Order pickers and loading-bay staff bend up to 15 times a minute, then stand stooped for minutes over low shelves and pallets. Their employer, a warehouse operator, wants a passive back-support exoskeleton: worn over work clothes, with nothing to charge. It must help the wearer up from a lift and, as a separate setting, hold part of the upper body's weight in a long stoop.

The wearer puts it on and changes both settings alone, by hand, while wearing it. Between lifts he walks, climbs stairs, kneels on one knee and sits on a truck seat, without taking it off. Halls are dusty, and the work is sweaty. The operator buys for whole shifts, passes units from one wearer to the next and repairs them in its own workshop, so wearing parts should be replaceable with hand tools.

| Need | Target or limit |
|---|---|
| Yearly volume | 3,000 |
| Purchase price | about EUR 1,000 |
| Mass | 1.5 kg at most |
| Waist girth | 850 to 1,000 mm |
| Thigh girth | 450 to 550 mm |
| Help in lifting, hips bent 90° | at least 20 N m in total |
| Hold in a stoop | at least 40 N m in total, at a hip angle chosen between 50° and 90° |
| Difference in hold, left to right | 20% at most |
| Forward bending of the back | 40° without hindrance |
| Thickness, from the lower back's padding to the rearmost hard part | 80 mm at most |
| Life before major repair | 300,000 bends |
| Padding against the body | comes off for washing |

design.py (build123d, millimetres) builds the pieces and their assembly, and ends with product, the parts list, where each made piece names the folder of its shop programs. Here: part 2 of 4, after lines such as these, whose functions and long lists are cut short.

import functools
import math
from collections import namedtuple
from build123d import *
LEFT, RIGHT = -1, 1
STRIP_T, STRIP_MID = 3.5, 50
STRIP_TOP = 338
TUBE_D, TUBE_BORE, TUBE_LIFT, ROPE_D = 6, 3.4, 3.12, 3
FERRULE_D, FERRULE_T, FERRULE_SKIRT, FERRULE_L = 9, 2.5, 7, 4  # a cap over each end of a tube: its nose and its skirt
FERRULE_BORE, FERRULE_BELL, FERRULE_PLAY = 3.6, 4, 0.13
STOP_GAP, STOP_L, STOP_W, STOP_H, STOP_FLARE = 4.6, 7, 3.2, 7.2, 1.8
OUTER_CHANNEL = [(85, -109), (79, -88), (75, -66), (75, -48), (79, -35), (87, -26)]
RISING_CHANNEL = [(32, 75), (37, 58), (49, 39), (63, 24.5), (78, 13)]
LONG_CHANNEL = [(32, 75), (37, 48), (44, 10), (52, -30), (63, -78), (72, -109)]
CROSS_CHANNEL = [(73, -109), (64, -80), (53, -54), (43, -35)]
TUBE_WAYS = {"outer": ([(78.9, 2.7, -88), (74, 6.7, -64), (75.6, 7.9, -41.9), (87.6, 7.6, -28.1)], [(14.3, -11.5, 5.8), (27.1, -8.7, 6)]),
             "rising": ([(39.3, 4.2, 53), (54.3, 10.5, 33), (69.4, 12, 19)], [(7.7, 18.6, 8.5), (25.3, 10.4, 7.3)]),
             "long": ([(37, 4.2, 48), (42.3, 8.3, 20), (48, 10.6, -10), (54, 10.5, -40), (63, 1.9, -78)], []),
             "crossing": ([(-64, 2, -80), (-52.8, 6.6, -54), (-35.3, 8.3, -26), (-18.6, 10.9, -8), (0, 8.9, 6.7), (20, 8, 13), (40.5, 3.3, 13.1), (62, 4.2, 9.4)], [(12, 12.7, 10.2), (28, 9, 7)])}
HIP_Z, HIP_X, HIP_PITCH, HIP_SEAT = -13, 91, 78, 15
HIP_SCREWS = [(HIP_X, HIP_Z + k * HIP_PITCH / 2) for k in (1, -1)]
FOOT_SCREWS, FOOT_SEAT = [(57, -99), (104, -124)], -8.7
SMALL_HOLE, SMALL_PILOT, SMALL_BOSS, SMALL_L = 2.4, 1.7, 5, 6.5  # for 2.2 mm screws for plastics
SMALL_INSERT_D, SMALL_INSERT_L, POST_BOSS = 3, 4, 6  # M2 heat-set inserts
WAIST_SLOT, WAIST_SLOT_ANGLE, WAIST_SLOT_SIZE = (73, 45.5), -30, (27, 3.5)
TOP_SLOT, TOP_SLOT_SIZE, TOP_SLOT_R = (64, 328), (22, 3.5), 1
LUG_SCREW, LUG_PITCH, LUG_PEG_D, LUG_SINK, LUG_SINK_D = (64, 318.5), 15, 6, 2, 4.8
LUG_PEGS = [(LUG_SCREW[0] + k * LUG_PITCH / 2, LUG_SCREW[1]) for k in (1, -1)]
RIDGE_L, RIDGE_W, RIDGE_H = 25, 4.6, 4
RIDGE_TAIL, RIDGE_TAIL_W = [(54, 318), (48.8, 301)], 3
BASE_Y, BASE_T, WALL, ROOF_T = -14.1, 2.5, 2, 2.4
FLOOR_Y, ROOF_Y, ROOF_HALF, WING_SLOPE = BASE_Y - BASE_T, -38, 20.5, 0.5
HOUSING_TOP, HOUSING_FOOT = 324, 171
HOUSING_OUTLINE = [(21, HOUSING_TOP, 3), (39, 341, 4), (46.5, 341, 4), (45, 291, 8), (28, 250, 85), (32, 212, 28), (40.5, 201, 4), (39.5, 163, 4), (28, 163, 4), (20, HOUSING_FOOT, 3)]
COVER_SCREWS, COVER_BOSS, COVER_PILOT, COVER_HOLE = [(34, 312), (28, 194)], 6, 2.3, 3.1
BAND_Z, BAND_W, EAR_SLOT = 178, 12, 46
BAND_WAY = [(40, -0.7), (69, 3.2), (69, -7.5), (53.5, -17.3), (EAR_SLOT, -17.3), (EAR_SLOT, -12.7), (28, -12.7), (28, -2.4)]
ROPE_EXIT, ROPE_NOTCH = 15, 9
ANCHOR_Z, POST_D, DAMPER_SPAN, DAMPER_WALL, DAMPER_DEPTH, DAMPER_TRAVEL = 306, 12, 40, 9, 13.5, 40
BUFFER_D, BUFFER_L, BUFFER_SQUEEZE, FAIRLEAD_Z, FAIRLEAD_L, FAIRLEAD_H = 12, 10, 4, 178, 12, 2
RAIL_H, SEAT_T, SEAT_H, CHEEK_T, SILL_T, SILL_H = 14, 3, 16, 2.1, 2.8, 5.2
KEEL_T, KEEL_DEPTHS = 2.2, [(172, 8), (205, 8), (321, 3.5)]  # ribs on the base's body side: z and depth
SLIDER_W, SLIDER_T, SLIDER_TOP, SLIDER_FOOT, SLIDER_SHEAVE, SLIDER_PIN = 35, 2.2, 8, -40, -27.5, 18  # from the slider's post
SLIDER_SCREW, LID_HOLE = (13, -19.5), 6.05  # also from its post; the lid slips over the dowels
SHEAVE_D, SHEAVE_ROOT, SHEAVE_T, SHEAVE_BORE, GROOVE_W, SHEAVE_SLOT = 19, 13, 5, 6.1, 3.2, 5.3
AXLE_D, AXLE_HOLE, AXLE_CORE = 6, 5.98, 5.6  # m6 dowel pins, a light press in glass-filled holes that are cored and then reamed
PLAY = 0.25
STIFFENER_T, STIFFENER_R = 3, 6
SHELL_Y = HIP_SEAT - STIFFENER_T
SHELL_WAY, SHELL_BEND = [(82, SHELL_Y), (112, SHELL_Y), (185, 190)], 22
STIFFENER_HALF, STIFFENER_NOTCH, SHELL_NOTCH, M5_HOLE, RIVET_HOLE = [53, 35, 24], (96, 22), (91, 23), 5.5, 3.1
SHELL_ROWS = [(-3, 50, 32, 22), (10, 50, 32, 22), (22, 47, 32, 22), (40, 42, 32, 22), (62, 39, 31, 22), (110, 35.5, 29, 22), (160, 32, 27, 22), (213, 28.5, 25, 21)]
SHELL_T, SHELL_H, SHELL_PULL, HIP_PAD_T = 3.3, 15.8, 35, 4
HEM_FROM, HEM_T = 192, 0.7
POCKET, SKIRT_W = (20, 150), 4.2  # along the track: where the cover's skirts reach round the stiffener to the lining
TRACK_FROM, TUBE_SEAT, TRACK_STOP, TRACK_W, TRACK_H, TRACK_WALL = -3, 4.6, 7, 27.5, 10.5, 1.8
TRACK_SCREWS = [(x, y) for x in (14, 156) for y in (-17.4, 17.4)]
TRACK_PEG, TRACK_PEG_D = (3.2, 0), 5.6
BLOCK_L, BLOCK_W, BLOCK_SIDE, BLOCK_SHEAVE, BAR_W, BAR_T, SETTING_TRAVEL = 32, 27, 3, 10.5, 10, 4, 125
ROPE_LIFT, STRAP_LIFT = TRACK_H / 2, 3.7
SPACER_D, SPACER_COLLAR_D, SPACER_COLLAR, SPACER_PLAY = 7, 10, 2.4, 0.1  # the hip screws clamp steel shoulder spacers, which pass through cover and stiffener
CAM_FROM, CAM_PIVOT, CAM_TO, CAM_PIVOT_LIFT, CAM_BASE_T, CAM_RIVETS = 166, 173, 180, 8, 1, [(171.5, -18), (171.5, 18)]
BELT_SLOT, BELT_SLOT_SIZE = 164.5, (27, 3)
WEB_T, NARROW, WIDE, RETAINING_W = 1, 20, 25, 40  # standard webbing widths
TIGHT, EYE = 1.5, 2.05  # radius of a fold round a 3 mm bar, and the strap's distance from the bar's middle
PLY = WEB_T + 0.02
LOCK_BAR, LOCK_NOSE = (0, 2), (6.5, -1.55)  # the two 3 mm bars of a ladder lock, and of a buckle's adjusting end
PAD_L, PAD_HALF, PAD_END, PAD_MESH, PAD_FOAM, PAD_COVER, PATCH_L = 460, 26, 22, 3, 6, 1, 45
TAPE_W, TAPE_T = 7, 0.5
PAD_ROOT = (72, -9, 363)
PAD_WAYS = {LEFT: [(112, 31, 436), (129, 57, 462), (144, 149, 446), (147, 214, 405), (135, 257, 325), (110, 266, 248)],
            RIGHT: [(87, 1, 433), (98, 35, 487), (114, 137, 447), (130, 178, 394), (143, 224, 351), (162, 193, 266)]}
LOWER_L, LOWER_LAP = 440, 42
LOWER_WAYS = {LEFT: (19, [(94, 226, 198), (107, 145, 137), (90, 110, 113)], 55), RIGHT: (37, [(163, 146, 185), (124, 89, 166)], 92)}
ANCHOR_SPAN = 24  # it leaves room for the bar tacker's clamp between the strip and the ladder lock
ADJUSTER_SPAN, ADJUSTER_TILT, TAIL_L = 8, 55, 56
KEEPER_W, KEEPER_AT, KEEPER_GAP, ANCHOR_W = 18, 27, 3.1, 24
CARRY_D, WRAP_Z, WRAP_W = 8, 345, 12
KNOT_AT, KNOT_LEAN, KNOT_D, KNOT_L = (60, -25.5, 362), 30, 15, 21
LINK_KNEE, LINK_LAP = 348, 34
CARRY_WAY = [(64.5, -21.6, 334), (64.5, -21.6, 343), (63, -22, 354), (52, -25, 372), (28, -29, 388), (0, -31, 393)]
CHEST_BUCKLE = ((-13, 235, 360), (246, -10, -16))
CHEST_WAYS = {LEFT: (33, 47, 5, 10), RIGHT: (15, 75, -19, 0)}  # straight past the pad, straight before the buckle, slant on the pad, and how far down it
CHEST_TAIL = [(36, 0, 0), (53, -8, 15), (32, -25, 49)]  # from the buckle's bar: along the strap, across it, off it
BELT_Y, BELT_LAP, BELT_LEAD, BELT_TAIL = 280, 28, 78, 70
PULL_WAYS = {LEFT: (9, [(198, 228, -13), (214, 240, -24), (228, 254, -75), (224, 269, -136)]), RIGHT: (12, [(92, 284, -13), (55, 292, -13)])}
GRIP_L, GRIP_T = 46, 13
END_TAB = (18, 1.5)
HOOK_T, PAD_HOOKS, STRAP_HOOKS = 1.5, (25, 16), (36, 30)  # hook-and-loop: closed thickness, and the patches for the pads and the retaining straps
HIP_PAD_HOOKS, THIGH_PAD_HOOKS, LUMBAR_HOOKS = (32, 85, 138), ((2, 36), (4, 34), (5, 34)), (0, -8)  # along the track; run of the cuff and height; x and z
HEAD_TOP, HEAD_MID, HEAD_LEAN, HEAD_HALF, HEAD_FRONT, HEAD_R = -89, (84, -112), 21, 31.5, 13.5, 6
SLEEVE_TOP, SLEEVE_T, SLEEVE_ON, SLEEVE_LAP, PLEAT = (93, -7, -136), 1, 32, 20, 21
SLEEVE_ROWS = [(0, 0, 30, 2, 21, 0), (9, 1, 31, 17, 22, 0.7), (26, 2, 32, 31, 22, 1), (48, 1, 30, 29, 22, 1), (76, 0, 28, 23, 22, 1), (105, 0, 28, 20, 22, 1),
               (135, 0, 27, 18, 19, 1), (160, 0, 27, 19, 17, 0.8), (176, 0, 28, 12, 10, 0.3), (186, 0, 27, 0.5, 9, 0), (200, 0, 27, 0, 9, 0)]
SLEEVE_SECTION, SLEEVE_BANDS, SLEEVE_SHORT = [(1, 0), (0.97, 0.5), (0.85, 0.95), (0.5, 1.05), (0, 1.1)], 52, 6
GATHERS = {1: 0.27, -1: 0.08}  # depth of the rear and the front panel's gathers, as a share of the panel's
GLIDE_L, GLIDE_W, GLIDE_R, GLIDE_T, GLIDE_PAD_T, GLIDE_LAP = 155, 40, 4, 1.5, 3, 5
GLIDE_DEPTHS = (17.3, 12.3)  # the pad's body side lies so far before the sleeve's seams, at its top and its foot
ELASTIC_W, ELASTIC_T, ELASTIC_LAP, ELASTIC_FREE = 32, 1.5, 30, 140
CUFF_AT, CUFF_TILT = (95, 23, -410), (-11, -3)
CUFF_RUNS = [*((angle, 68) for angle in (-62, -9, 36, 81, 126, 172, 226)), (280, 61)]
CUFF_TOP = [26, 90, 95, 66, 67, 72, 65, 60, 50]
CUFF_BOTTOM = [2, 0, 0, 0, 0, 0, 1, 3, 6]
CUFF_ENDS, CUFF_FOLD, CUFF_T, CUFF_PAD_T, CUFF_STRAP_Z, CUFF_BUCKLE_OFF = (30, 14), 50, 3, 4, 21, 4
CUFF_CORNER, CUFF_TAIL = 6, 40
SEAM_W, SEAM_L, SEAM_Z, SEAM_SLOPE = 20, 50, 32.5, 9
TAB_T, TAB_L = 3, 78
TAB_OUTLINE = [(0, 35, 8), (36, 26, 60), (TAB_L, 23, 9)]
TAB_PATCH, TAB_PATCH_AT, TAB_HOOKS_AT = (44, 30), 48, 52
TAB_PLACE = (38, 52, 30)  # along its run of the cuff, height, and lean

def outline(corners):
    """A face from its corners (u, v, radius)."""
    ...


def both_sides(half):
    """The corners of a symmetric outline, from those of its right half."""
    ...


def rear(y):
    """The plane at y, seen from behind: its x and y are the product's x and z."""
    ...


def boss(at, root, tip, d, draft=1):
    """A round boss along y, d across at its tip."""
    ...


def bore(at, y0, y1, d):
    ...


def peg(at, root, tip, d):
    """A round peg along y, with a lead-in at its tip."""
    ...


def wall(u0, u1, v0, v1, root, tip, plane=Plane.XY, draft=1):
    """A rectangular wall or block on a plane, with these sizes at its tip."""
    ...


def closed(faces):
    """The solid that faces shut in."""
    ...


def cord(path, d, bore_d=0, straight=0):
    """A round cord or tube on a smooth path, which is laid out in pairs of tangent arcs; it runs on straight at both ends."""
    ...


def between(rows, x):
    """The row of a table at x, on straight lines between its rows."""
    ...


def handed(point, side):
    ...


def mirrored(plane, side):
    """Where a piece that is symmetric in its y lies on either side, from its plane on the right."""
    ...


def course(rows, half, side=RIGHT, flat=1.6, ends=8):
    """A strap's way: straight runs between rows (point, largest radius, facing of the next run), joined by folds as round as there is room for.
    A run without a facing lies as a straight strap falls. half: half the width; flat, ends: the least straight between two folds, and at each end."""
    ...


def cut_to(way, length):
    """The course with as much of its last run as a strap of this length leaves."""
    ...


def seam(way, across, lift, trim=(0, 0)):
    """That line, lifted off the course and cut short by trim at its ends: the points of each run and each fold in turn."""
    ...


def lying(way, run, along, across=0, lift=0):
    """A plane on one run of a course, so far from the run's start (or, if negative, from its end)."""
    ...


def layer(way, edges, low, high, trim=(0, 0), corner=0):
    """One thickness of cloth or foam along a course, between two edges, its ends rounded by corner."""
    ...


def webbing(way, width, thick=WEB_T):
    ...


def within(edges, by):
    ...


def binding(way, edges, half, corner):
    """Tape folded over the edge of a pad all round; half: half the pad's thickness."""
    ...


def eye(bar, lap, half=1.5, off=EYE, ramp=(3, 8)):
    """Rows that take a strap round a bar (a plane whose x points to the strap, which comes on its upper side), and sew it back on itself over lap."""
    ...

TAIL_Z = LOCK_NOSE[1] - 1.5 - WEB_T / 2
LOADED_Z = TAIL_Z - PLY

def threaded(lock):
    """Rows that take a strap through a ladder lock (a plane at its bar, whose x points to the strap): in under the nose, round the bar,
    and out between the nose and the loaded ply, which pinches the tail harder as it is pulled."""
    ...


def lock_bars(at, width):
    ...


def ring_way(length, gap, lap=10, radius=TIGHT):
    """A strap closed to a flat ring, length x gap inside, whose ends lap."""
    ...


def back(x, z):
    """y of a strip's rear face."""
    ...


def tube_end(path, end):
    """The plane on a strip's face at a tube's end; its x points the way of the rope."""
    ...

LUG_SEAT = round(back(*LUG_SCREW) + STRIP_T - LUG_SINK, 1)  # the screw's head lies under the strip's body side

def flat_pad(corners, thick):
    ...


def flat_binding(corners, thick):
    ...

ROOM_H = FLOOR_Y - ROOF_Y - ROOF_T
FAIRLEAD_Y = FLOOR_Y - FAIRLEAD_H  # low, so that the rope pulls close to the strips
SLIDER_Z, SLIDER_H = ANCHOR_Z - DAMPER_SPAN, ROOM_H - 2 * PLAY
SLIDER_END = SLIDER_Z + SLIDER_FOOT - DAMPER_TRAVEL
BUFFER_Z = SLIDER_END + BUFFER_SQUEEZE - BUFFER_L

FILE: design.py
def keel(x):
    """A drafted rib along the base's body side, in the gap between the strips."""
    ring = lambda z, depth: Wire.make_polygon([(x + k * (KEEL_T / 2 + 0.012 * (depth - h)), BASE_Y + h, z + (KEEL_DEPTHS[1][0] - z) * h / 3000) for k, h in ((-1, -0.5), (1, -0.5), (1, depth), (-1, depth))])
    return Solid.make_loft([ring(*row) for row in KEEL_DEPTHS], ruled=True)


def make_housing_base():
    """Ridged lugs that are pegged to the strips' tops, ears for the bands, the damper's post, rails and stops, and cradles for the two fairleads.
    The buffer's seat stands between two cheeks, which a sill ties to the rails, and keels carry its moment up to the post."""
    floor, rail, top = rear(FLOOR_Y), SLIDER_W / 2 + PLAY + 0.1, SLIDER_Z + SLIDER_TOP
    near, far = (ROPE_EXIT + k * (FAIRLEAD_L / 2 + 0.3) for k in (-1, 1))
    cheek, foot, sill = near - 0.2 - CHEEK_T, HOUSING_FOOT + WALL + 0.7, (SLIDER_END - 0.15 - SILL_T, SLIDER_END - 0.15)
    with BuildPart() as part:
        with BuildSketch(rear(BASE_Y)):
            add(outline(both_sides(HOUSING_OUTLINE)))
            for k in (1, -1):
                add(outline([(k * x, z, r) for x, z, r in ((40, STRIP_TOP, 0), (81, STRIP_TOP, 3), (79, 311, 3), (55, 311, 4), (48, 293, 3), (40, 293, 0))]))
                add(outline([(k * x, z, r) for x, z, r in ((35, 195, 0), (53, 192, 4), (52, 165, 4), (35, 165, 0))]))
                with Locations((k * TOP_SLOT[0], TOP_SLOT[1])):
                    RectangleRounded(*TOP_SLOT_SIZE, TOP_SLOT_R, mode=Mode.SUBTRACT)
                with Locations((k * EAR_SLOT, BAND_Z)):
                    SlotOverall(BAND_W + 4, 2.6, rotation=90, mode=Mode.SUBTRACT)
        extrude(amount=BASE_T)
        add(boss((0, ANCHOR_Z), FLOOR_Y, FLOOR_Y - ROOM_H + PLAY, POST_D - 0.2, 0.5))
        fillet(part.edges(Select.LAST).filter_by(GeomType.CIRCLE).sort_by(Axis.Y)[-1], 1.5)
        with BuildSketch(floor):
            with Locations(*[(k * LUG_SCREW[0], LUG_SCREW[1]) for k in (1, -1)]):
                SlotOverall(RIDGE_L, RIDGE_W + 0.6)
        extrude(amount=RIDGE_H, taper=4)
        with BuildSketch(floor):
            for k in (1, -1):
                start, end = (Vector(k * x, z) for x, z in RIDGE_TAIL)
                SlotCenterPoint((start + end) / 2, end, RIDGE_TAIL_W)
        extrude(amount=RIDGE_H - 1, taper=4)
        add([wall(-rail - 1, rail + 1, ANCHOR_Z - 0.8, ANCHOR_Z + 0.8, 0, SLIDER_T + 0.4, floor), wall(-0.8, 0.8, top + 1, HOUSING_TOP - 4, 0, SLIDER_T + 0.4, floor)])
        add(wall(-cheek - 1, cheek + 1, BUFFER_Z - 0.15 - SEAT_T, BUFFER_Z - 0.15, 0, SEAT_H - 0.5, floor, 0.5))
        add(wall(-rail - 1.6, rail + 1.6, sill[0] + 0.3, sill[1] - 0.3, -BASE_T, -BASE_T - KEEL_DEPTHS[0][1] + 0.5, floor))
        for k in (1, -1):
            span = lambda a, b: sorted((k * a, k * b))
            add(keel(k * (cheek + CHEEK_T / 2)))
            add(wall(*span(rail, rail + 1.6), sill[0] - 0.2, ANCHOR_Z + 8, 0, RAIL_H, floor, 0.5))
            add(wall(*span(rail - 2.2, rail + 1), top + 0.1, top + 2, 0, 5, floor))
            add(wall(*span(cheek + 1, rail + 1), *sill, 0, SILL_H, floor))
            add(wall(*span(cheek, cheek + CHEEK_T), foot, sill[1] - 0.3, 0, SEAT_H, floor, 0.5))
            add(wall(*span(far, far + 1.6), FAIRLEAD_Z - 4.4, FAIRLEAD_Z + 4.4, 0, FAIRLEAD_H + 2, floor))
            for x in (near + 1.5, ROPE_EXIT, far - 1.5):
                add(wall(*span(x - 0.9, x + 0.9), FAIRLEAD_Z - 4.2, FAIRLEAD_Z + 4.2, 0, FAIRLEAD_H - 0.5, floor))
            add(Solid.make_cylinder(AXLE_D / 2 + 0.03, far - near - 0.4, Plane((k * (near + 0.2), FAIRLEAD_Y, FAIRLEAD_Z), z_dir=(k, 0, 0))), mode=Mode.SUBTRACT)
            add([peg((k * x, z), BASE_Y, BASE_Y + STRIP_T, LUG_PEG_D) for x, z in LUG_PEGS])
            add([bore((k * x, z), BASE_Y + STRIP_T, FLOOR_Y, SMALL_HOLE) for x, z in LUG_PEGS], mode=Mode.SUBTRACT)
            add(bore((k * LUG_SCREW[0], LUG_SCREW[1]), BASE_Y, LUG_SEAT - SMALL_L - 0.6, SMALL_PILOT), mode=Mode.SUBTRACT)
            add([bore((k * x, z), BASE_Y, FLOOR_Y, COVER_HOLE) for x, z in COVER_SCREWS], mode=Mode.SUBTRACT)
        add(boss((0, ANCHOR_Z), FLOOR_Y - ROOM_H, FLOOR_Y, POST_D - 2 * WALL - 0.3, 0.5), mode=Mode.SUBTRACT)
    return part.part


def slider_half(hole):
    half, middle, seat = SLIDER_W / 2 - 0.15, SLIDER_H / 2, (SLIDER_H - SHEAVE_SLOT) / 2
    partition = -POST_D / 2 - DAMPER_WALL - 0.7
    with BuildPart() as part:
        with BuildSketch():
            with Locations((0, (SLIDER_TOP + SLIDER_FOOT) / 2)):
                Rectangle(SLIDER_W, SLIDER_TOP - SLIDER_FOOT)
        extrude(amount=SLIDER_T)
        add([Solid.make_cone(POST_D / 2, POST_D / 2 - 0.1, middle), Pos(0, SLIDER_SHEAVE) * Solid.make_cone(POST_D / 2, POST_D / 2 - 0.1, seat)])
        fillet([edge for edge in part.edges().filter_by(Plane.XY) if edge.is_interior], 0.6)
        add([wall(*sorted((k * (half - 1.8), k * half)), SLIDER_FOOT + 0.15, SLIDER_TOP - 0.15, SLIDER_T, middle) for k in (1, -1)])
        add(wall(1 - half, half - 1, partition - 1.6, partition, SLIDER_T, middle - 0.5))
        add(wall(-BUFFER_D / 2, BUFFER_D / 2, SLIDER_FOOT + 0.15, SLIDER_FOOT + 2.3, SLIDER_T, middle))
        add(wall(-0.9, 0.9, SLIDER_FOOT + 1, partition - 1, SLIDER_T, seat - 0.4))
        x, z = SLIDER_SCREW
        add([Pos(k * x, z) * Solid.make_cone(POST_BOSS / 2 + 0.1, POST_BOSS / 2, middle) for k in (1, -1)])
        add([Pos(0, y) * Solid.make_cylinder(hole / 2, middle) for y in (0, SLIDER_SHEAVE)], mode=Mode.SUBTRACT)
        # one screw's head and the other's thread, so that both halves come out of one mould
        add([Pos(x, z) * Solid.make_cylinder(SMALL_HOLE / 2, middle), Pos(x, z) * Solid.make_cylinder(LUG_SINK_D / 2, LUG_SINK)], mode=Mode.SUBTRACT)
        add(Pos(-x, z, SLIDER_H - LUG_SINK - 13.6) * Solid.make_cylinder(SMALL_PILOT / 2, middle), mode=Mode.SUBTRACT)
    return part.part


def make_damper_slider():
    """The half into which two dowels are pressed: one in the post of the rubber loop, the other the sheave's axle. Its nose meets the buffer"""
    return slider_half(AXLE_HOLE)


def make_damper_lid():
    """The same moulding, reamed wider: it slips over the dowels and is held by two screws, so that the rubber loop can be changed with hand tools"""
    return slider_half(LID_HOLE)


def make_damper_loop():
    """75 Shore A: 450 N where the slider meets the buffer, and with that 900 N at the end of its travel. Drawn 0.2 into each post, on which it pulls"""
    with BuildPart() as part:
        with BuildSketch():
            SlotCenterToCenter(DAMPER_SPAN - 0.6, POST_D + 0.2 + 2 * DAMPER_WALL)
            SlotCenterToCenter(DAMPER_SPAN - 0.6, POST_D + 0.2, mode=Mode.SUBTRACT)
        extrude(amount=DAMPER_DEPTH)
    return part.part


def make_sheave():
    with BuildPart() as part:
        with BuildSketch(Plane.XZ):
            with Locations(((SHEAVE_D + SHEAVE_BORE) / 4, SHEAVE_T / 2)):
                Rectangle((SHEAVE_D - SHEAVE_BORE) / 2, SHEAVE_T)
            with Locations((SHEAVE_D / 2, SHEAVE_T / 2)):
                SlotOverall(SHEAVE_D - SHEAVE_ROOT, GROOVE_W, mode=Mode.SUBTRACT)
        revolve(axis=Axis.Z)
    return part.part


def band_way():
    first, last = Vector(*BAND_WAY[0]), Vector(*BAND_WAY[-1])
    run = (Vector(*BAND_WAY[1]) - first).normalized()
    face = Vector(0, 0, 1).cross(run)
    corner = first + run * (last - first).dot(run) + face * PLY
    return course([(first, None, face), *((Vector(*p), TIGHT) for p in BAND_WAY[1:-1]), (corner, TIGHT), (corner + run * 28,)], BAND_W / 2)


def make_retaining_band():
    """Elastic webbing: it lets the housing's foot lift off as the strips bend behind it."""
    return webbing(band_way(), BAND_W)


# ================================================================ hip shells: built with z across them, so that left and right are alike
@functools.cache
def shell_way():
    first, corner, tip = (Vector(*p) for p in SHELL_WAY)
    return course([(first, None, (0, -1, 0)), (corner, SHELL_BEND), (tip,)], 1)


def shell_plane(along):
    """The plane on the stiffener's outer face, so far from its root."""
    way = shell_way()
    fold = way.folds[0]
    flat = (way.points[1] - way.points[0]).length - fold.reach
    angle = min(max(along - flat, 0) / fold.radius, fold.angle)
    run, face = Vector(math.cos(angle), math.sin(angle)), Vector(math.sin(angle), -math.cos(angle))
    centre = way.points[0] + Vector(flat, fold.radius)
    return Plane(centre + face * fold.radius + run * (along - flat - angle * fold.radius), run, face)


TRACK = lying(shell_way(), 1, shell_way().folds[0].reach)  # where the shell runs straight
SHELL_TIP = TRACK.to_local_coords(shell_way().points[-1]).X
SHELL_DRAW = Vector(math.sin(math.radians(SHELL_PULL)), -math.cos(math.radians(SHELL_PULL)))
STIFFENER_EDGES = ([-w for w in STIFFENER_HALF], STIFFENER_HALF)
SPACER_HOLE, TRACK_PEG_HOLE, COLLAR_HOLE = SPACER_D + 0.2, TRACK_PEG_D + 0.2, SPACER_COLLAR_D - 0.4
SPACER_SHOULDER = SHELL_Y - SPACER_PLAY
TRACK_ALONG = SHELL_WAY[1][0] - SHELL_WAY[0][0] - shell_way().folds[0].reach + SHELL_BEND * shell_way().folds[0].angle  # from the root to where the shell runs straight


def root_notch(depth, half):
    """What is cut from a shell's root: it leaves two round lobes for the screws, and a mouth for the tubes."""
    x, z = SHELL_WAY[0][0] + 0.2, HIP_PITCH / 2 + 10
    edge = [(depth, half, 12), (x, z - 17, 9), (x, z, 9.5), (x + 24, z + 2, 0), (x + 24, z + 12, 0), (60, z + 12, 0)]
    return [*edge, *((u, -v, r) for u, v, r in edge[::-1])]


def make_shell_stiffener():
    with BuildPart() as part:
        add(layer(shell_way(), STIFFENER_EDGES, -STIFFENER_T, 0, corner=STIFFENER_R))
        extrude(rear(HIP_SEAT + 1) * outline(root_notch(*STIFFENER_NOTCH)), STIFFENER_T + 2, mode=Mode.SUBTRACT)
        add([bore((x, z - HIP_Z), SHELL_Y, HIP_SEAT, SPACER_HOLE) for x, z in HIP_SCREWS], mode=Mode.SUBTRACT)
        with Locations(TRACK):
            for spots, d in ((TRACK_SCREWS, SMALL_HOLE), (CAM_RIVETS, RIVET_HOLE), ([TRACK_PEG], TRACK_PEG_HOLE)):
                with Locations(*spots):
                    Cylinder(d / 2, 2 * STIFFENER_T + 1, mode=Mode.SUBTRACT)
        with BuildSketch(TRACK):
            with Locations((BELT_SLOT, 0)):
                SlotOverall(*BELT_SLOT_SIZE, rotation=90)
        extrude(amount=-STIFFENER_T, mode=Mode.SUBTRACT)
    return part.part


def shell_section(along, corners):
    plane = shell_plane(along)
    return Plane(plane.origin, plane.y_dir, plane.x_dir) * outline(both_sides(corners)).outer_wire()

def shell_body(room=False):
    """The cover's outside, or the room under it."""
    sections, first, last = [], SHELL_ROWS[0][0], SHELL_ROWS[-1][0]
    for station in (first - 2 * room, *range(first + 6, last, 6), last + 2 * room):
        along, half, foot, top = between(SHELL_ROWS, station)
        if room:
            corners = [(foot - 2.4, -1.5), (top - 2, SHELL_H - SHELL_T, 3)]
        else:
            corners = [(half, 0), (half - 0.6, SHELL_T, 1.8), (foot, SHELL_T, 1.6), (top, SHELL_H, 6)]
        sections.append(shell_section(along, corners))
    return Solid.make_loft(sections)


def shell_hem():
    """The hem round the cover's tip."""
    rows = (between(SHELL_ROWS, along) for along in (HEM_FROM, SHELL_ROWS[-1][0] - 1))
    return Solid.make_loft([shell_section(along, [(foot + HEM_T + 0.5, 1), (top + HEM_T, SHELL_H + HEM_T, 6)]) for along, _, foot, top in rows], ruled=True)


def shell_mouth():
    return Solid.extrude(Pos(SHELL_DRAW * -6) * (rear(SHELL_Y) * outline(root_notch(*SHELL_NOTCH))), SHELL_DRAW * 36)


def pocket_half(x):
    """Half the width of the lining, which ends at the outside of the cover's skirts."""
    return between(SHELL_ROWS, TRACK_ALONG + x)[1] - 0.5


def skirts():
    """They reach past the stiffener's edges, and the lining is sewn to them."""
    def section(k, z, run_out):
        draft, ends = (z + STIFFENER_T) * math.tan(math.radians(4)), (POCKET[0] - run_out, POCKET[1] + run_out)
        return TRACK * Wire.make_polygon([(x, k * (pocket_half(x) + off), z) for off, order in ((draft, 1), (-SKIRT_W - draft, -1)) for x in ends[::order]])
    return [Solid.make_loft([section(k, -STIFFENER_T, 0), section(k, 0.5, 4)], ruled=True) for k in (1, -1)]


def shell_cover(drilled=True):
    with BuildPart() as part:
        add([shell_body(), shell_hem(), *skirts()])
        add(shell_body(room=True), mode=Mode.SUBTRACT)
        add(shell_mouth(), mode=Mode.SUBTRACT)
        if drilled:
            add([bore((x, z - HIP_Z), SHELL_Y + 1, SHELL_Y - SHELL_T - 1, COLLAR_HOLE) for x, z in HIP_SCREWS], mode=Mode.SUBTRACT)
    return part.part


def make_shell_cover():
    """With its lining it is a pocket, which slides over the shell from the tip; the hip washers clamp its root."""
    return shell_cover()


def make_shell_lining():
    """The pocket's body side, sewn to the cover along both edges"""
    with BuildPart() as part:
        with BuildSketch():
            add(outline([(x, k * pocket_half(x), 2) for k in (1, -1) for x in POCKET[::k]]))
        extrude(amount=WEB_T)
    return part.part


def make_hip_pad():
    """Mesh-faced foam, removable, on hook-and-loop; it cushions the screws, the rivets and the belt's eye"""
    with BuildPart() as part:
        with BuildSketch():
            add(outline([(2, -33, 14), (SHELL_TIP, -24, 5), (SHELL_TIP, 24, 5), (2, 33, 14)]))
        extrude(amount=HIP_PAD_T)
    return part.part


TRACK_END = TRACK_STOP + BLOCK_L + SETTING_TRAVEL
ROPE_HALF = (SHEAVE_ROOT + ROPE_D) / 2


def make_adjuster_track():
    """A tunnel for the adjuster block, with a stop at each end. It drops over the two tubes, and is the strut between their ferrules and the cam buckle's cheeks.
    A peg in the stiffener holds the foot of the pillar between the two seats"""
    half, high = TRACK_W / 2, TRACK_H + TRACK_WALL
    with BuildPart() as part:
        add(wall(TRACK_FROM, TRACK_END + TRACK_WALL, -half - TRACK_WALL, half + TRACK_WALL, 0, high))
        fillet(part.faces().sort_by(Axis.Z)[-1].edges(), 1)
        with Locations(*TRACK_SCREWS):
            Cone(SMALL_BOSS / 2 + 0.1, SMALL_BOSS / 2, 8, align=(Align.CENTER, Align.CENTER, Align.MIN))
            Cone(SMALL_PILOT / 2 + 0.04, SMALL_PILOT / 2 - 0.04, 7.2, align=(Align.CENTER, Align.CENTER, Align.MIN), mode=Mode.SUBTRACT)
        add(Pos(*TRACK_PEG, 0.2 - STIFFENER_T) * Solid.make_cone(TRACK_PEG_D / 2 - 0.1, TRACK_PEG_D / 2, STIFFENER_T - 0.2))
        add(Pos(*TRACK_PEG, -STIFFENER_T) * Solid.make_cone(1.3, 1.1, STIFFENER_T + TRACK_H - 1), mode=Mode.SUBTRACT)
        seat = ROPE_HALF - FERRULE_D / 2 - 0.4
        pockets = [(TRACK_FROM + TRACK_WALL, TUBE_SEAT, *across) for across in ((-half, -seat), (seat, half))]
        for sizes in ((TRACK_STOP, TRACK_END, -half, half), *pockets):
            room = wall(*sizes, 0, TRACK_H)
            add(room.fillet(0.5, room.edges().filter_by_position(Axis.Z, TRACK_H, TRACK_H + 1, (True, True)).filter_by(Axis.X)), mode=Mode.SUBTRACT)
        for width, height in ((NARROW, TRACK_H - 0.8), (WIDE, WEB_T + 0.4)):
            add(wall(TRACK_END - 1, TRACK_END + 3, -width / 2 - 0.6, width / 2 + 0.6, 0, height), mode=Mode.SUBTRACT)
        for x, d in ((TRACK_FROM - 1, FERRULE_SKIRT + 0.3), (TUBE_SEAT - 1, STOP_GAP)):
            with BuildSketch(Plane.YZ.offset(x)):
                with Locations((ROPE_HALF, 0), (-ROPE_HALF, 0)):
                    Polygon(*both_sides([(d / 2 + 0.8, 0), (d / 2 + 0.1, 1.2), (d / 2, ROPE_LIFT)]), align=None)
                    with Locations((0, ROPE_LIFT)):
                        Circle(d / 2)
            extrude(amount=4, mode=Mode.SUBTRACT)
    return part.part


BLOCK_H = TRACK_H - 2 * PLAY
BLOCK_BAR, BLOCK_MIDDLE = BLOCK_L - BAR_W / 2, BLOCK_SHEAVE + SHEAVE_D / 2 - 0.5  # the bar's middle, and where the cheeks end
BAR_EYE = (BAR_T + WEB_T) / 2 + 0.05
BAR_LIFT = STRAP_LIFT + BAR_EYE - PLAY


def sheave_room(start):
    """The slot between the block's cheeks, from x = start to where they end."""
    half, along = BLOCK_W / 2 - BLOCK_SIDE + 0.2, Plane.YZ.offset(BLOCK_MIDDLE + 0.5)
    return wall(-half, half, (BLOCK_H - SHEAVE_SLOT) / 2, (BLOCK_H + SHEAVE_SLOT) / 2, start - BLOCK_MIDDLE - 0.5, 0, along, 0.5)


def strap_room(face):
    """Half of the opening round the block's bar, from its upper or lower face to the bar's middle."""
    return wall(BLOCK_MIDDLE, BLOCK_L + 1, BLOCK_SIDE - BLOCK_W / 2, BLOCK_W / 2 - BLOCK_SIDE, face, BAR_LIFT, draft=0.6)


def adjuster_block(hole):
    with BuildPart() as part:
        add(wall(0.1, BLOCK_L - 0.1, 0.1 - BLOCK_W / 2, BLOCK_W / 2 - 0.1, 0, BLOCK_H, draft=0.6))
        add([sheave_room(-1), strap_room(0), strap_room(BLOCK_H)], mode=Mode.SUBTRACT)
        with BuildSketch(Plane.XZ):
            with Locations((BLOCK_BAR - 0.1, BAR_LIFT)):
                RectangleRounded(BAR_W - 0.2, BAR_T, 1.2)
        extrude(amount=BLOCK_W / 2 - 1, both=True)
        add(Pos(BLOCK_SHEAVE, 0) * Solid.make_cylinder(hole / 2, BLOCK_H), mode=Mode.SUBTRACT)
    return part.part


def make_adjuster_block():
    """A clevis that holds the sheave's dowel at both ends, and a bar for the pull strap: 1 mm of strap takes up 2 mm of rope"""
    return adjuster_block(AXLE_HOLE)


def make_cam_buckle_frame():
    """For 20 mm webbing, with an ear for a rivet at each side; its floor bridges the belt's eye."""
    anvil, floor, half = STRAP_LIFT - WEB_T / 2, WEB_T + 0.15, TRACK_W / 2 + 1
    with BuildPart() as part:
        with BuildSketch():
            with Locations(CAM_RIVETS[0][:1] + (0,)):
                RectangleRounded(9, 2 * CAM_RIVETS[1][1] + 7, 3)
            with Locations(*CAM_RIVETS):
                Circle(RIVET_HOLE / 2, mode=Mode.SUBTRACT)
        extrude(amount=CAM_BASE_T)
        with BuildSketch(Plane.XZ):
            add(outline([(CAM_FROM, 0), (CAM_TO, 0), (CAM_TO, 11, 4), (CAM_FROM, 11, 2)]))
        extrude(amount=half, both=True)
        add([wall(CAM_FROM - 1, CAM_TO + 1, -WIDE / 2 - 0.5, WIDE / 2 + 0.5, 0, floor, draft=0), wall(CAM_FROM - 1, CAM_TO + 1, -11, 11, anvil, 12, draft=0)], mode=Mode.SUBTRACT)
        add(bore((CAM_PIVOT, CAM_PIVOT_LIFT), -12, 12, 2.5))
    return part.part


def make_cam_buckle_lever():
    """Its own spring presses the cam 0.3 into the strap, and the rope's pull draws it tighter. It opens wide enough for the strap's sewn lap, and holds on that too."""
    bite = STRAP_LIFT + WEB_T / 2 - 0.3
    with BuildPart() as part:
        with BuildSketch(Plane.XZ):
            add(outline([(CAM_PIVOT + x, z, r) for x, z, r in ((-3, 11, 2), (-3, 7.2, 1.5), (2, bite, 1), (4, bite, 1), (4.5, 9, 1.5), (12, 9, 0.8), (12, 11, 0.8))]))
            with Locations((CAM_PIVOT, CAM_PIVOT_LIFT)):
                Circle(1.3, mode=Mode.SUBTRACT)
        extrude(amount=10.8, both=True)
    return part.part


def on_shell(along, across=0, lift=0):
    """A point on the straight part of the right shell, in the frame's sizes."""
    return TRACK.from_local_coords((along, across, lift)) + Vector(0, 0, HIP_Z)


def strip_mouth(path, end=0):
    return tube_end(path, end).from_local_coords((0, 0, TUBE_LIFT)), tube_end(path, end).x_dir


def track_mouth(across):
    return on_shell(TUBE_SEAT - FERRULE_T, across, ROPE_LIFT), TRACK.x_dir


def tube_way(name, side=RIGHT):
    """A guide tube's two mouths, each a point and the way out of it, and its middle between their straight ends."""
    mouths = {"outer": (strip_mouth(OUTER_CHANNEL), track_mouth(-ROPE_HALF)), "rising": (strip_mouth(RISING_CHANNEL), track_mouth(ROPE_HALF)),
              "long": (strip_mouth(LONG_CHANNEL), strip_mouth(LONG_CHANNEL, 1)), "crossing": ([handed(p, LEFT) for p in strip_mouth(CROSS_CHANNEL)], track_mouth(ROPE_HALF))}[name]
    (start, behind), (end, ahead) = mouths = [[handed(p, side) for p in mouth] for mouth in mouths]
    on_frame, in_bend = TUBE_WAYS[name]
    points = [*on_frame, *(shell_plane(along).from_local_coords((0, across, lift)) + Vector(0, 0, HIP_Z) for along, across, lift in in_bend)]
    return mouths, Edge.make_spline([start - behind * FERRULE_L, *(handed(p, side) for p in points), end - ahead * FERRULE_L], tangents=[-behind, ahead], scale=False)


def tube(name, side=RIGHT):
    """Bowden conduit: a PTFE liner, a close-wound coil of flat stainless wire 0.5 thick, which takes the thrust (90 MPa at 640 N), and a nylon jacket."""
    return cord(tube_way(name, side)[1], TUBE_D, TUBE_BORE, FERRULE_L)


def ferrule():
    """A cap that is pressed over a tube's end. Its bore is wider than the liner's, so the rope meets no edge, and its polished bell mouth leads the rope off at up to 35 degrees."""
    throat, skirt, turn = FERRULE_BORE / 2, TUBE_D / 2 - 0.02, math.radians(35)
    bell = FERRULE_T - FERRULE_BELL * math.sin(turn)
    mouth = (throat + FERRULE_BELL * (1 - math.cos(turn)), FERRULE_T)
    with BuildPart() as part:
        with BuildSketch(Plane.XZ):
            with BuildLine():
                Polyline(mouth, (FERRULE_D / 2, FERRULE_T), (FERRULE_D / 2, 0), (FERRULE_SKIRT / 2, 0), (FERRULE_SKIRT / 2, -FERRULE_L), (skirt + 0.3, -FERRULE_L), (skirt, 0.5 - FERRULE_L),
                         (skirt, 0), (throat + bell, 0))
                TangentArc((throat + bell, 0), (throat, bell), tangent=(-1, 0))
                TangentArc((throat, bell), mouth, tangent=(0, 1))
            make_face()
        revolve(axis=Axis.Z)
    return part.part


# ================================================================ shoulder harness, belt and pull straps
PAD_EDGES, PAD_FACE = (-PAD_HALF, PAD_HALF), (PAD_MESH + PAD_FOAM + PAD_COVER) / 2
ON_PAD = PAD_FACE + TAPE_T + WEB_T / 2


@functools.cache
def pad_way(side):
    a, b, c, d, e, f = PAD_WAYS[side]
    rows = [(PAD_ROOT, None, (0, PAD_ROOT[2] - a[2], a[1] - PAD_ROOT[1])), (a,), (b,), (c,), (d, 50), (e, 45), (f,)]
    return cut_to(course(rows, PAD_HALF, side, PAD_FOAM + 1, TAPE_W + PATCH_L), PAD_L)


def pad_layer(side, low, thick):
    return pad_way(side), within(PAD_EDGES, TAPE_T), low, low + thick, (TAPE_T, TAPE_T), PAD_END - TAPE_T


def pad_mesh(side):
    return pad_layer(side, -PAD_FACE, PAD_MESH)


def pad_foam(side):
    return pad_layer(side, PAD_MESH - PAD_FACE, PAD_FOAM)


def pad_cover(side):
    return pad_layer(side, PAD_FACE - PAD_COVER, PAD_COVER)


def pad_binding(side):
    return binding(pad_way(side), PAD_EDGES, PAD_FACE, PAD_END)


def make_pad_patch():
    """Stitched on both faces of a pad's ends, inside the binding: it spreads the pull of the webbing."""
    half = PAD_HALF - TAPE_W - 0.2
    with BuildPart() as part:
        with BuildSketch():
            add(outline([(0.2, -half, PAD_END - TAPE_W), (PATCH_L, -half, 2), (PATCH_L, half, 2), (0.2, half, PAD_END - TAPE_W)]))
        extrude(amount=TAPE_T)
    return part.part


def patch_places(side):
    """The outer and the inner face of a pad's root, then of its front end."""
    ends = [(lying(pad_way(side), run, way * TAPE_W), way) for run, way in ((0, 1), (-1, -1))]
    return [Plane(plane.origin, plane.x_dir * way, plane.z_dir * face).offset(PAD_FACE).location for plane, way in ends for face in (1, -1)]


def sewn_on(way, run, along, across, lift):
    """A point on one run of a course, and its facing, as the right side has them."""
    plane = lying(way, run, along, across, lift)
    return handed(plane.origin, way.side), handed(plane.z_dir, way.side)


LINK_REAR, LINK_FRONT = FLOOR_Y - WEB_T / 2 - 0.05, BASE_Y + STRIP_T + WEB_T / 2 + 0.2


@functools.cache
def link_way(side):
    """Webbing through the top slots of lug and strip; its two ends are box-stitched to the pad between them."""
    way, low = pad_way(side), TOP_SLOT[1] - 0.2
    (rear_end, face), (front_end, _), (lead, _) = (sewn_on(way, 0, along, 0, lift) for along, lift in ((LINK_LAP, ON_PAD), (LINK_LAP, -ON_PAD), (0, -ON_PAD)))
    toward = lambda end, y, z: (TOP_SLOT[0] + (end.X - TOP_SLOT[0]) * (z - low) / (end.Z - low) * 0.8, y, z)
    knee = lambda end, y: toward(end, y, end.Z + (end.Y - y) * face.Y / face.Z)
    step = (toward(front_end, LINK_FRONT, LINK_KNEE), 12, (0, lead.Z - LINK_KNEE, LINK_FRONT - lead.Y))
    rising = [(knee(front_end, LINK_FRONT), 12, face)] if side == LEFT else [step, (lead, 12, face)]
    return course([(rear_end, None, face), (knee(rear_end, LINK_REAR), 12, (0, 1, 0)), ((TOP_SLOT[0], LINK_REAR, low), TIGHT, (0, 0, 1)),
                   ((TOP_SLOT[0], LINK_FRONT, low), TIGHT, (0, 1, 0)), *rising, (front_end,)], NARROW / 2, side)


def make_carry_loop():
    """Cord with a knot above each wrap."""
    with BuildPart() as part:
        add(cord(Edge.make_spline([Vector(p) for p in CARRY_WAY] + [handed(p, LEFT) for p in CARRY_WAY[-2::-1]]), CARRY_D))
        for side in (LEFT, RIGHT):
            knot = Plane(Pos(handed(KNOT_AT, side)) * Rot(Y=-side * KNOT_LEAN) * Rot(X=90))
            with BuildSketch(knot):
                add(outline([(0, -KNOT_L / 2), (KNOT_D / 2, -KNOT_L / 2, KNOT_D / 2 - 0.5), (KNOT_D / 2, KNOT_L / 2, KNOT_D / 2 - 0.5), (0, KNOT_L / 2)]))
            revolve(axis=Axis(knot.origin, knot.y_dir))
    return part.part


def wrap_way():
    return ring_way(NARROW + 8, 21.5, radius=4)


def make_top_wrap():
    """Binds the carry loop's end to the link."""
    return webbing(wrap_way(), WRAP_W)


def waist_plane():
    """On the strip's mid-thickness at the outer side of the waist slot; its x points out across the bar."""
    on = lambda u, v: (lambda p: Vector(p.X, back(p.X, p.Y) + STRIP_T / 2, p.Y))(Vector(*WAIST_SLOT) + Vector(v, u).rotate(Axis.Z, WAIST_SLOT_ANGLE))
    start = WAIST_SLOT_SIZE[1] / 2 - 0.3
    out, across = on(start + 9, 0) - on(start, 0), on(start + 4, 10) - on(start + 4, -10)
    return Plane(on(start, 0), out, out.cross(across))


WAIST = waist_plane()
ADJUSTER = Plane(WAIST.location * Pos(ANCHOR_SPAN - 1.7, 0) * Rot(X=180) * Rot(Y=ADJUSTER_TILT))  # at the bar that the anchor loop holds
SHOULDER_LOCK = ADJUSTER.shift_origin(ADJUSTER.from_local_coords((ADJUSTER_SPAN, 0, 0)))


def anchor_way():
    """Twice through the waist slot, and once round the ladder lock's bar; both ends stop short of that bar."""
    x, z, end = (ANCHOR_SPAN + WEB_T) / 2, (STRIP_T + 0.4 + WEB_T) / 2, ANCHOR_SPAN / 2 - 3
    inner, outer = [(-x, -z), (-x, z), (x, z), (x, -z - PLY)], [(-x - PLY, -z - PLY), (-x - PLY, z + PLY)]
    folds = [((u, 0, v), radius) for spots, radius in ((inner, TIGHT), (outer, TIGHT + PLY)) for u, v in spots]
    return course([((end, 0, -z), None, (0, 0, 1)), *folds, ((end, 0, z + PLY),)], 1)


def make_anchor_loop():
    """Threaded on the frame, then bar-tacked through all four plies between the strip's edge and the ladder lock."""
    return webbing(anchor_way(), ANCHOR_W)


def make_strap_adjuster():
    """A ladder lock for 25 mm webbing."""
    end = ADJUSTER_SPAN + LOCK_NOSE[0] + 2.5
    with BuildPart() as part:
        with BuildSketch(Plane.XZ):
            add(outline([(-2.6, -2.5, 2), (end, -3.5, 2), (end, 0.5, 2), (ADJUSTER_SPAN, 4.5, 5), (-2.6, 2, 2)]))
        extrude(amount=WIDE / 2 + 3.5, both=True)
        Box(60, WIDE + 2, 20, mode=Mode.SUBTRACT)
        add([bore((0, 0), -WIDE / 2 - 2, WIDE / 2 + 2, 3), *lock_bars(ADJUSTER_SPAN, WIDE)])
    return part.part


@functools.cache
def lower_way(side):
    """From the pad's front end through the ladder lock, and back as a tail."""
    (start, face), (leave, _) = (sewn_on(pad_way(side), -1, along, 0, ON_PAD) for along in (-LOWER_LAP, -1))
    out, free, lead = LOWER_WAYS[side]
    at = lambda x, z: SHOULDER_LOCK.from_local_coords((x, 0, z))
    rows = [(start, None, face), (leave + (leave - start).normalized() * out,), *((p,) for p in free), (at(lead, LOADED_Z), 10, SHOULDER_LOCK.z_dir)]
    return cut_to(course([*rows, *threaded(SHOULDER_LOCK), (at(TAIL_L, TAIL_Z),)], WIDE / 2, side, ends=LOWER_LAP), LOWER_L)


def keeper_way():
    return ring_way(WIDE + 1.6, KEEPER_GAP)


def make_strap_keeper():
    return webbing(keeper_way(), KEEPER_W)


def on_tail(lock, along):
    """The plane on top of a strap's tail, so far from its lock."""
    return Plane(lock.from_local_coords((along, 0, TAIL_Z + WEB_T / 2)), lock.x_dir, lock.z_dir)


def keeper_on(lock):
    return Plane(on_tail(lock, KEEPER_AT).location * Pos(Z=-KEEPER_GAP / 2) * Rot(Z=90))


def buckle_bar(width):
    """How far a side-release buckle's bars lie from its middle."""
    return 0.7 * width + 6


def buckle_end(width, adjusts):
    """The cheeks at one end of a side-release buckle, and between them a ladder lock or one plain bar."""
    bar = buckle_bar(width)
    cheeks = [wall(bar - 6, bar + 2 + LOCK_NOSE[0] * adjusts, *sorted((k * (width / 2 + 0.7), k * (width / 2 + 3.2))), -3.5, 3.8, draft=0) for k in (1, -1)]
    return cheeks + (lock_bars(bar, width) if adjusts else [bore((bar, 0), -width / 2 - 2, width / 2 + 2, 3)])


def buckle_socket(width):
    bar = buckle_bar(width)
    with BuildPart() as part:
        with BuildSketch():
            add(outline([(-bar + 11, -width / 2 - 3.5, 2), (bar - 5, -width / 2 - 3.5, 2), (bar - 5, width / 2 + 3.5, 2), (-bar + 11, width / 2 + 3.5, 2)]))
        extrude(amount=4, both=True)
        fillet(part.edges().filter_by(Plane.XY), 1)
        with Locations((1, 0)):
            Box(2 * bar - 16, width + 3.4, 5, mode=Mode.SUBTRACT)
        with Locations(*[(5, k * (width / 2 + 6)) for k in (1, -1)]):
            Cylinder(7.5, 10, mode=Mode.SUBTRACT)
        add(buckle_end(width, True))
    return part.part


def buckle_plug(width, adjusts):
    bar, half = buckle_bar(width), width / 2
    with BuildPart() as part:
        with Locations((-bar + 7.9, 0)):
            Box(5.8, width + 6.6, 7)
        with BuildSketch():
            for k in (1, -1):
                add(outline([(x, k * (half + y)) for x, y in ((-bar + 10, -1.2), (10, -2), (10, 0.6), (1, 2.8), (-0.4, 2.8), (-0.8, 1.2), (-bar + 10, 1.2))]))
            with Locations((-bar / 2 + 8, 0)):
                Rectangle(bar - 3, 4)
        extrude(amount=2.3, both=True)
        add([Rot(Z=180) * one for one in buckle_end(width, adjusts)])
    return part.part


def bar_of(buckle, width, end):
    """The plane at one bar of a buckle, whose x points to its strap."""
    return Plane(buckle.from_local_coords((end * buckle_bar(width), 0, 0)), buckle.x_dir * end, buckle.z_dir)


def chest_plane():
    place, (roll, tilt, yaw) = CHEST_BUCKLE
    return Plane(Pos(place) * Rot(Z=yaw) * Rot(Y=tilt) * Rot(X=roll - 90))


def chest_root(side):
    """The middle of the pad's flat front, and its facing."""
    along = sum((p - pad_way(side).points[4]).dot(pad_way(side).runs[4]) for p in seam(pad_way(side), 0, 0)[8]) / 2
    return sewn_on(pad_way(side), 4, along + CHEST_WAYS[side][3], 0, ON_PAD)


@functools.cache
def chest_way(side):
    """Sewn across the pad; the left one is sewn back on itself at the buckle, the right one ends in a tail."""
    out, lead, slant, _ = CHEST_WAYS[side]
    middle, face = chest_root(side)
    bar = Plane(mirrored(bar_of(chest_plane(), NARROW, side), side))
    inward = Vector(-face.Y, face.X).normalized().rotate(Axis((0, 0, 0), face), slant)
    start, leave = middle - inward * (PAD_HALF - 1), middle + inward * (PAD_HALF + out)
    if side == LEFT:
        bar = Plane(bar.origin, bar.x_dir, -bar.z_dir)
    through = eye(bar, 20) if side == LEFT else [*threaded(bar), *((bar.from_local_coords((x, y, TAIL_Z + z)), 1.8) for x, y, z in CHEST_TAIL)]
    rows = [(start, None, face), (leave, 20), (bar.from_local_coords((lead, 0, EYE if side == LEFT else LOADED_Z)), 20, bar.z_dir), *through]
    return course(rows, NARROW / 2, side, ends=14)


def end_tab(width):
    """A tab that thickens a strap's end, so that it can't slip out of its buckle."""
    with BuildPart() as part:
        with BuildSketch():
            RectangleRounded(END_TAB[0], width + 1, 1.5)
        extrude(amount=END_TAB[1])
    return part.part


BELT = Plane((0, BELT_Y, 0), (1, 0, 0), (0, 1, 0))
BELT_LOCK = bar_of(BELT, WIDE, 1)


@functools.cache
def belt_way():
    """Half of the belt: an eye through the stiffener's slot, box-stitched beyond its tip, and a tail at the buckle. Both halves adjust, for girths of 740 to 1120."""
    slot, outer, inner = BELT_SLOT + (BELT_SLOT_SIZE[1] - PLY) / 2, PLY / 2, -STIFFENER_T - PLY / 2
    at = lambda x, z: TRACK.from_local_coords((x, 0, z))
    knee, lead = at(SHELL_TIP + 5, inner), BELT_LOCK.from_local_coords((BELT_LEAD, 0, LOADED_Z))
    run = (lead - knee).normalized()
    on_lap = lambda along: knee + run * along + run.cross(Vector(0, 0, 1)) * PLY
    root = [(on_lap(BELT_LAP), None, TRACK.z_dir), (on_lap((outer - inner - PLY * run.dot(TRACK.x_dir)) / run.dot(TRACK.z_dir)), 3), (at(slot, outer), TIGHT), (at(slot, inner), TIGHT), (knee, 3)]
    return course([*root, (lead, 30), *threaded(BELT_LOCK), (BELT_LOCK.from_local_coords((BELT_TAIL, 0, TAIL_Z)),)], WIDE / 2, ends=16)


@functools.cache
def pull_way(side):
    """From the adjuster block through the cam buckle to a sewn grip loop; the right one is laid along the belt."""
    bar = Plane(on_shell(TRACK_STOP + BLOCK_BAR, 0, STRAP_LIFT + BAR_EYE), TRACK.x_dir, -TRACK.z_dir)
    rows = eye(bar, 20, BAR_W / 2, BAR_EYE, (0.8, 4.3))[::-1]
    rows[0] = (rows[0][0], None, TRACK.z_dir)
    free = [Vector(p) for p in PULL_WAYS[side][1]]
    rows += [(on_shell(CAM_TO + PULL_WAYS[side][0], 0, STRAP_LIFT), 18), *((p,) for p in free[:-1])]
    standing = course([*rows, (free[-1],)], NARROW / 2)
    run, face = standing.runs[-1], standing.faces[-1]
    at = lambda along, off: free[-1] + run * along + face * off
    loop = [(at(0, 0), 8), (at(GRIP_L - 12, -GRIP_T / 2), 8), (at(GRIP_L, -GRIP_T / 2), 4.9), (at(GRIP_L, GRIP_T / 2), 4.9), (at(GRIP_L - 12, GRIP_T / 2), 8), (at(0, PLY), 8), (at(-16, PLY),)]
    return course(rows + loop, NARROW / 2, side, ends=12)


# ================================================================ legs: sleeves, elastics, cuffs and retaining straps
CUFF = Plane(Pos(CUFF_AT) * Rot(X=CUFF_TILT[0]) * Rot(Y=CUFF_TILT[1]))
CUFF_EDGES = ([-h for h in CUFF_TOP], [-h for h in CUFF_BOTTOM])
ON_CUFF = (CUFF_T + WEB_T) / 2 + TAPE_T


def round_thigh(angle):
    return CUFF.x_dir * -math.sin(math.radians(angle)) - CUFF.y_dir * math.cos(math.radians(angle))


def cuff_corner(one, other, lift=0, z=0):
    """Where two runs meet, lift off the cuff's middle and z up it."""
    (a, p), (b, q) = one, other
    along = (q + lift - (p + lift) * math.cos(math.radians(b - a))) / math.sin(math.radians(b - a))
    return CUFF.origin + round_thigh(a) * (p + lift) + round_thigh(a + 90) * along + CUFF.z_dir * z


def round_cuff(runs, side, first_fold=CUFF_FOLD):
    """A course on these runs, from where the first two meet to the cuff's front end."""
    corners = [cuff_corner(a, b) for a, b in zip(runs, [*runs[1:], (runs[-1][0] + 90, CUFF_ENDS[1])])]
    return course([(corners[0], None, round_thigh(runs[1][0])), (corners[1], first_fold), *((p, CUFF_FOLD) for p in corners[2:])], 1, side, CUFF_PAD_T + 0.5)


@functools.cache
def cuff_way(side):
    first = CUFF_RUNS[0]
    return round_cuff([(first[0] - 90, CUFF_ENDS[0]), *CUFF_RUNS], side)


def cuff_layer(side):
    return cuff_way(side), within(CUFF_EDGES, TAPE_T), -CUFF_T / 2, CUFF_T / 2, (TAPE_T, TAPE_T), CUFF_CORNER - TAPE_T


def cuff_binding(side):
    return binding(cuff_way(side), CUFF_EDGES, CUFF_T / 2, CUFF_CORNER)


def thigh_pad_layer(side):
    """Mesh-faced foam on hook-and-loop, from the cuff's rear, where it lies over the elastic, round the inside of the thigh to the cuff's end."""
    facing, off = CUFF_RUNS[1]
    way = round_cuff([CUFF_RUNS[0], (facing, off + STRANDS[1] - ELASTIC_T / 2 + HOOK_T), *CUFF_RUNS[2:]], side, CUFF_FOLD - 10)
    return way, within([edge[1:] for edge in CUFF_EDGES], TAPE_W + 0.5), -CUFF_T / 2 - HOOK_T - CUFF_PAD_T, -CUFF_T / 2 - HOOK_T, (TAPE_W + 7, TAPE_W + 0.5), 4


def thigh_hooks(side):
    """Upright on the flats of the cuff's inner face."""
    flats = [(lying(cuff_way(RIGHT), run, 0), seam(cuff_way(RIGHT), -height, -CUFF_T / 2)[2 * run]) for run, height in THIGH_PAD_HOOKS]
    return [mirrored(Plane((start + end) / 2, plane.y_dir, -plane.z_dir), side) for plane, (start, end) in flats]


# the runs that the cuff's two straps lie on: the rear one over the binding, the front one on the panel
BUCKLE_RUN = (CUFF_RUNS[6][0], CUFF_RUNS[6][1] + CUFF_BUCKLE_OFF)
STRAP_RUNS = {1: [(facing, off + ON_CUFF) for facing, off in CUFF_RUNS[:2]], -1: [(facing, off + ON_CUFF - TAPE_T) for facing, off in CUFF_RUNS[5:3:-1]]}

STRAP_KNEES = {end: cuff_corner(BUCKLE_RUN, runs[0], 0, CUFF_STRAP_Z) for end, runs in STRAP_RUNS.items()}
CUFF_BUCKLE = Plane((STRAP_KNEES[1] + STRAP_KNEES[-1]) / 2 - round_thigh(BUCKLE_RUN[0]) * LOADED_Z, round_thigh(BUCKLE_RUN[0] + 90), round_thigh(BUCKLE_RUN[0]))


@functools.cache
def cuff_strap_way(side, end=1):
    """The rear (1) or front (-1) strap: sewn on the cuff, through its end of the buckle, and back over itself as a tail. Both let out, the cuff's girth of 400 grows to 610."""
    near, far = STRAP_RUNS[end]
    fold = cuff_corner(near, far, 0, CUFF_STRAP_Z)
    root = fold + (STRAP_KNEES[end] - fold).normalized() * 26
    tail = cuff_corner(near, far, PLY, CUFF_STRAP_Z)
    rows = [(root, None, round_thigh(near[0])), (STRAP_KNEES[end], 4.9 - PLY), *threaded(bar_of(CUFF_BUCKLE, WIDE, end)), (cuff_corner(BUCKLE_RUN, near, PLY, CUFF_STRAP_Z), 4.9),
            (tail, CUFF_FOLD + near[1] - CUFF_RUNS[0][1] + PLY), (tail + round_thigh(far[0] + 90 * end) * CUFF_TAIL,)]
    return course(rows, WIDE / 2, side, ends=2)


def cuff_keeper_way():
    return ring_way(62, CUFF_T + 2 * WEB_T + 2 * TAPE_T)


def make_cuff_keeper():
    return webbing(cuff_keeper_way(), NARROW)


def cuff_keeper_place(side):
    plane = lying(cuff_way(RIGHT), 0, 22, -28, WEB_T)
    return mirrored(Plane(plane.origin, plane.y_dir, plane.z_dir), side)


def tab_plane():
    """On the outer face of the right cuff's front, where the tab for the retaining strap rises."""
    along, height, lean = TAB_PLACE
    plane = lying(cuff_way(RIGHT), 5, along, -height, CUFF_T / 2 + 2 * TAPE_T)
    return Plane(plane.location * Rot(Z=lean - 90))


TAB_CORNERS = [*TAB_OUTLINE, *((u, -v, r) for u, v, r in TAB_OUTLINE[::-1])]


def make_cuff_tab():
    return flat_pad(TAB_CORNERS, TAB_T)


def make_tab_patch():
    """Stitched on the tab's inner face: it backs the seam of the hook tape that holds the retaining strap."""
    with BuildPart() as part:
        with BuildSketch():
            RectangleRounded(*TAB_PATCH, 4)
        extrude(amount=TAPE_T)
    return part.part


def make_tab_binding():
    return flat_binding(TAB_CORNERS, TAB_T)


SEAM_R = CUFF_FOLD + (CUFF_T + WEB_T) / 2


def seam_tape_way():
    end = Vector(SEAM_W / 2, 0).rotate(Axis.Y, SEAM_SLOPE)
    return course([(handed(end, LEFT), None, (0, 0, 1)), ((0, 0, 0), SEAM_R), (end,)], 1, ends=0)


def make_seam_tape():
    """Covers the seam between the cuff's rear and front panels, on the inside of the thigh."""
    return webbing(seam_tape_way(), SEAM_L)


def seam_tape_place(side):
    (one, _), (other, _) = CUFF_RUNS[2:4]
    out = round_thigh((one + other) / 2)
    centre = cuff_corner(*CUFF_RUNS[2:4], -CUFF_FOLD, SEAM_Z)
    return mirrored(Plane(centre + out * (SEAM_R / math.cos(math.radians(SEAM_SLOPE))), CUFF.z_dir.cross(out), out), side)


def sleeve_plane():
    """The plane of the sleeve's side seams: x across, y down the sleeve, z to the rear; it meets the cuff at the sleeve's end."""
    end = lying(cuff_way(RIGHT), 1, SLEEVE_ON, SLEEVE_LAP - CUFF_TOP[1], CUFF_T / 2 - 0.2)
    down = end.origin - Vector(SLEEVE_TOP)
    across = down.cross(end.z_dir).normalized()
    return Plane(SLEEVE_TOP, across, across.cross(down)), down.length


SLEEVE, SLEEVE_L = sleeve_plane()


def sleeve_place(side):
    return Plane(handed(SLEEVE.origin, side), handed(SLEEVE.x_dir, side) * side, handed(SLEEVE.z_dir, side)).location


def sleeve_net(side, panel, out=0):
    """Rows of control points of the gathered cloth, out from its inner face: three rows for each band down the sleeve."""
    rows = []
    for s in (SLEEVE_L * k / SLEEVE_BANDS for k in range(SLEEVE_BANDS + 1)):
        _, middle, half, deep, front, gathers = between(SLEEVE_ROWS, s)
        depth, wave, row = (deep if panel > 0 else front), 2 * math.pi * s / PLEAT, []
        for c, d in both_sides(SLEEVE_SECTION):
            phase = wave + 2.6 * c * math.cos(wave / 4.3 + side) + 1.2 * math.sin(wave / 2.7 + 1.5 * d * panel) + side
            swell = gathers * (math.sin(phase) + 0.4 * math.cos(2 * phase) + 0.45 * math.sin(0.61 * wave - 2.6 * c + side))
            row.append(Vector(side * (middle + (half + 1.2 * out + 2.9 * swell) * c), s, panel * (depth + 1.2 * out + GATHERS[panel] * min(depth, 18) * swell) * d))
        rows.append(row)
    joints = [rows[0], *([(p + q) / 2 for p, q in zip(a, b)] for a, b in zip(rows[1:], rows[2:-1])), rows[-1]]
    return list(zip(joints, rows[1:], joints[1:]))[:None if panel > 0 else -SLEEVE_SHORT]


def between_nets(one, other):
    """The solid between two such nets."""
    patches = [list(band) for net in (one, other) for band in net] + [[a[k] for a in (one[k], other[k])] for k in (0, -1)]
    patches += [[[row[k] for row in band] for band in pair] for pair in zip(one, other) for k in (0, -1)]
    return closed([Face.make_bezier_surface(patch) for patch in patches])


def sleeve_panel(side, panel):
    """The rear (1) or front (-1) half of the sleeve."""
    with BuildPart() as part:
        add(between_nets(sleeve_net(side, panel), sleeve_net(side, panel, SLEEVE_T)))
    return part.part


def glide_plane():
    """The body side of the right glide pad: x down the sleeve, z to the rear."""
    top, foot = (SLEEVE.from_local_coords((0, along, -depth)) for along, depth in zip((-GLIDE_LAP, GLIDE_L - GLIDE_LAP), GLIDE_DEPTHS))
    return Plane((top + foot) / 2, foot - top, SLEEVE.x_dir.cross(foot - top))


def glide_layer(margin, thick):
    with BuildPart() as part:
        with BuildSketch():
            RectangleRounded(GLIDE_L - 2 * margin, GLIDE_W - 2 * margin, GLIDE_R - margin)
        extrude(amount=thick)
    return part.part


def make_glide_pad():
    """Foam between the glide strip and the wearer, caught in the seam of the sleeve's head; the gathers slide past it"""
    return glide_layer(0, GLIDE_PAD_T)


def make_glide_strip():
    """Both ropes and the yoke run on it where they wrap the buttock: it spreads 260 N to 0.08 MPa. Below it, the static rope lies on the elastic"""
    return glide_layer(1, GLIDE_T)


HEAD_ACROSS = Vector(math.cos(math.radians(HEAD_LEAN)), 0, math.sin(math.radians(HEAD_LEAN)))
HEAD_REAR = FOOT_SEAT - WEB_T / 2


@functools.cache
def head_way(side):
    """Round the strip's foot, from the seam on its body side."""
    at = lambda u, y: Vector(HEAD_MID[0], y, HEAD_MID[1]) + HEAD_ACROSS * u
    corners = [(at(u, y), HEAD_R) for u, y in ((-HEAD_HALF, HEAD_FRONT), (-HEAD_HALF, HEAD_REAR), (HEAD_HALF, HEAD_REAR), (HEAD_HALF, HEAD_FRONT))]
    return course([(at(-8.4, HEAD_FRONT), None, (0, 1, 0)), *corners, (at(-7.6, HEAD_FRONT),)], 1, side)
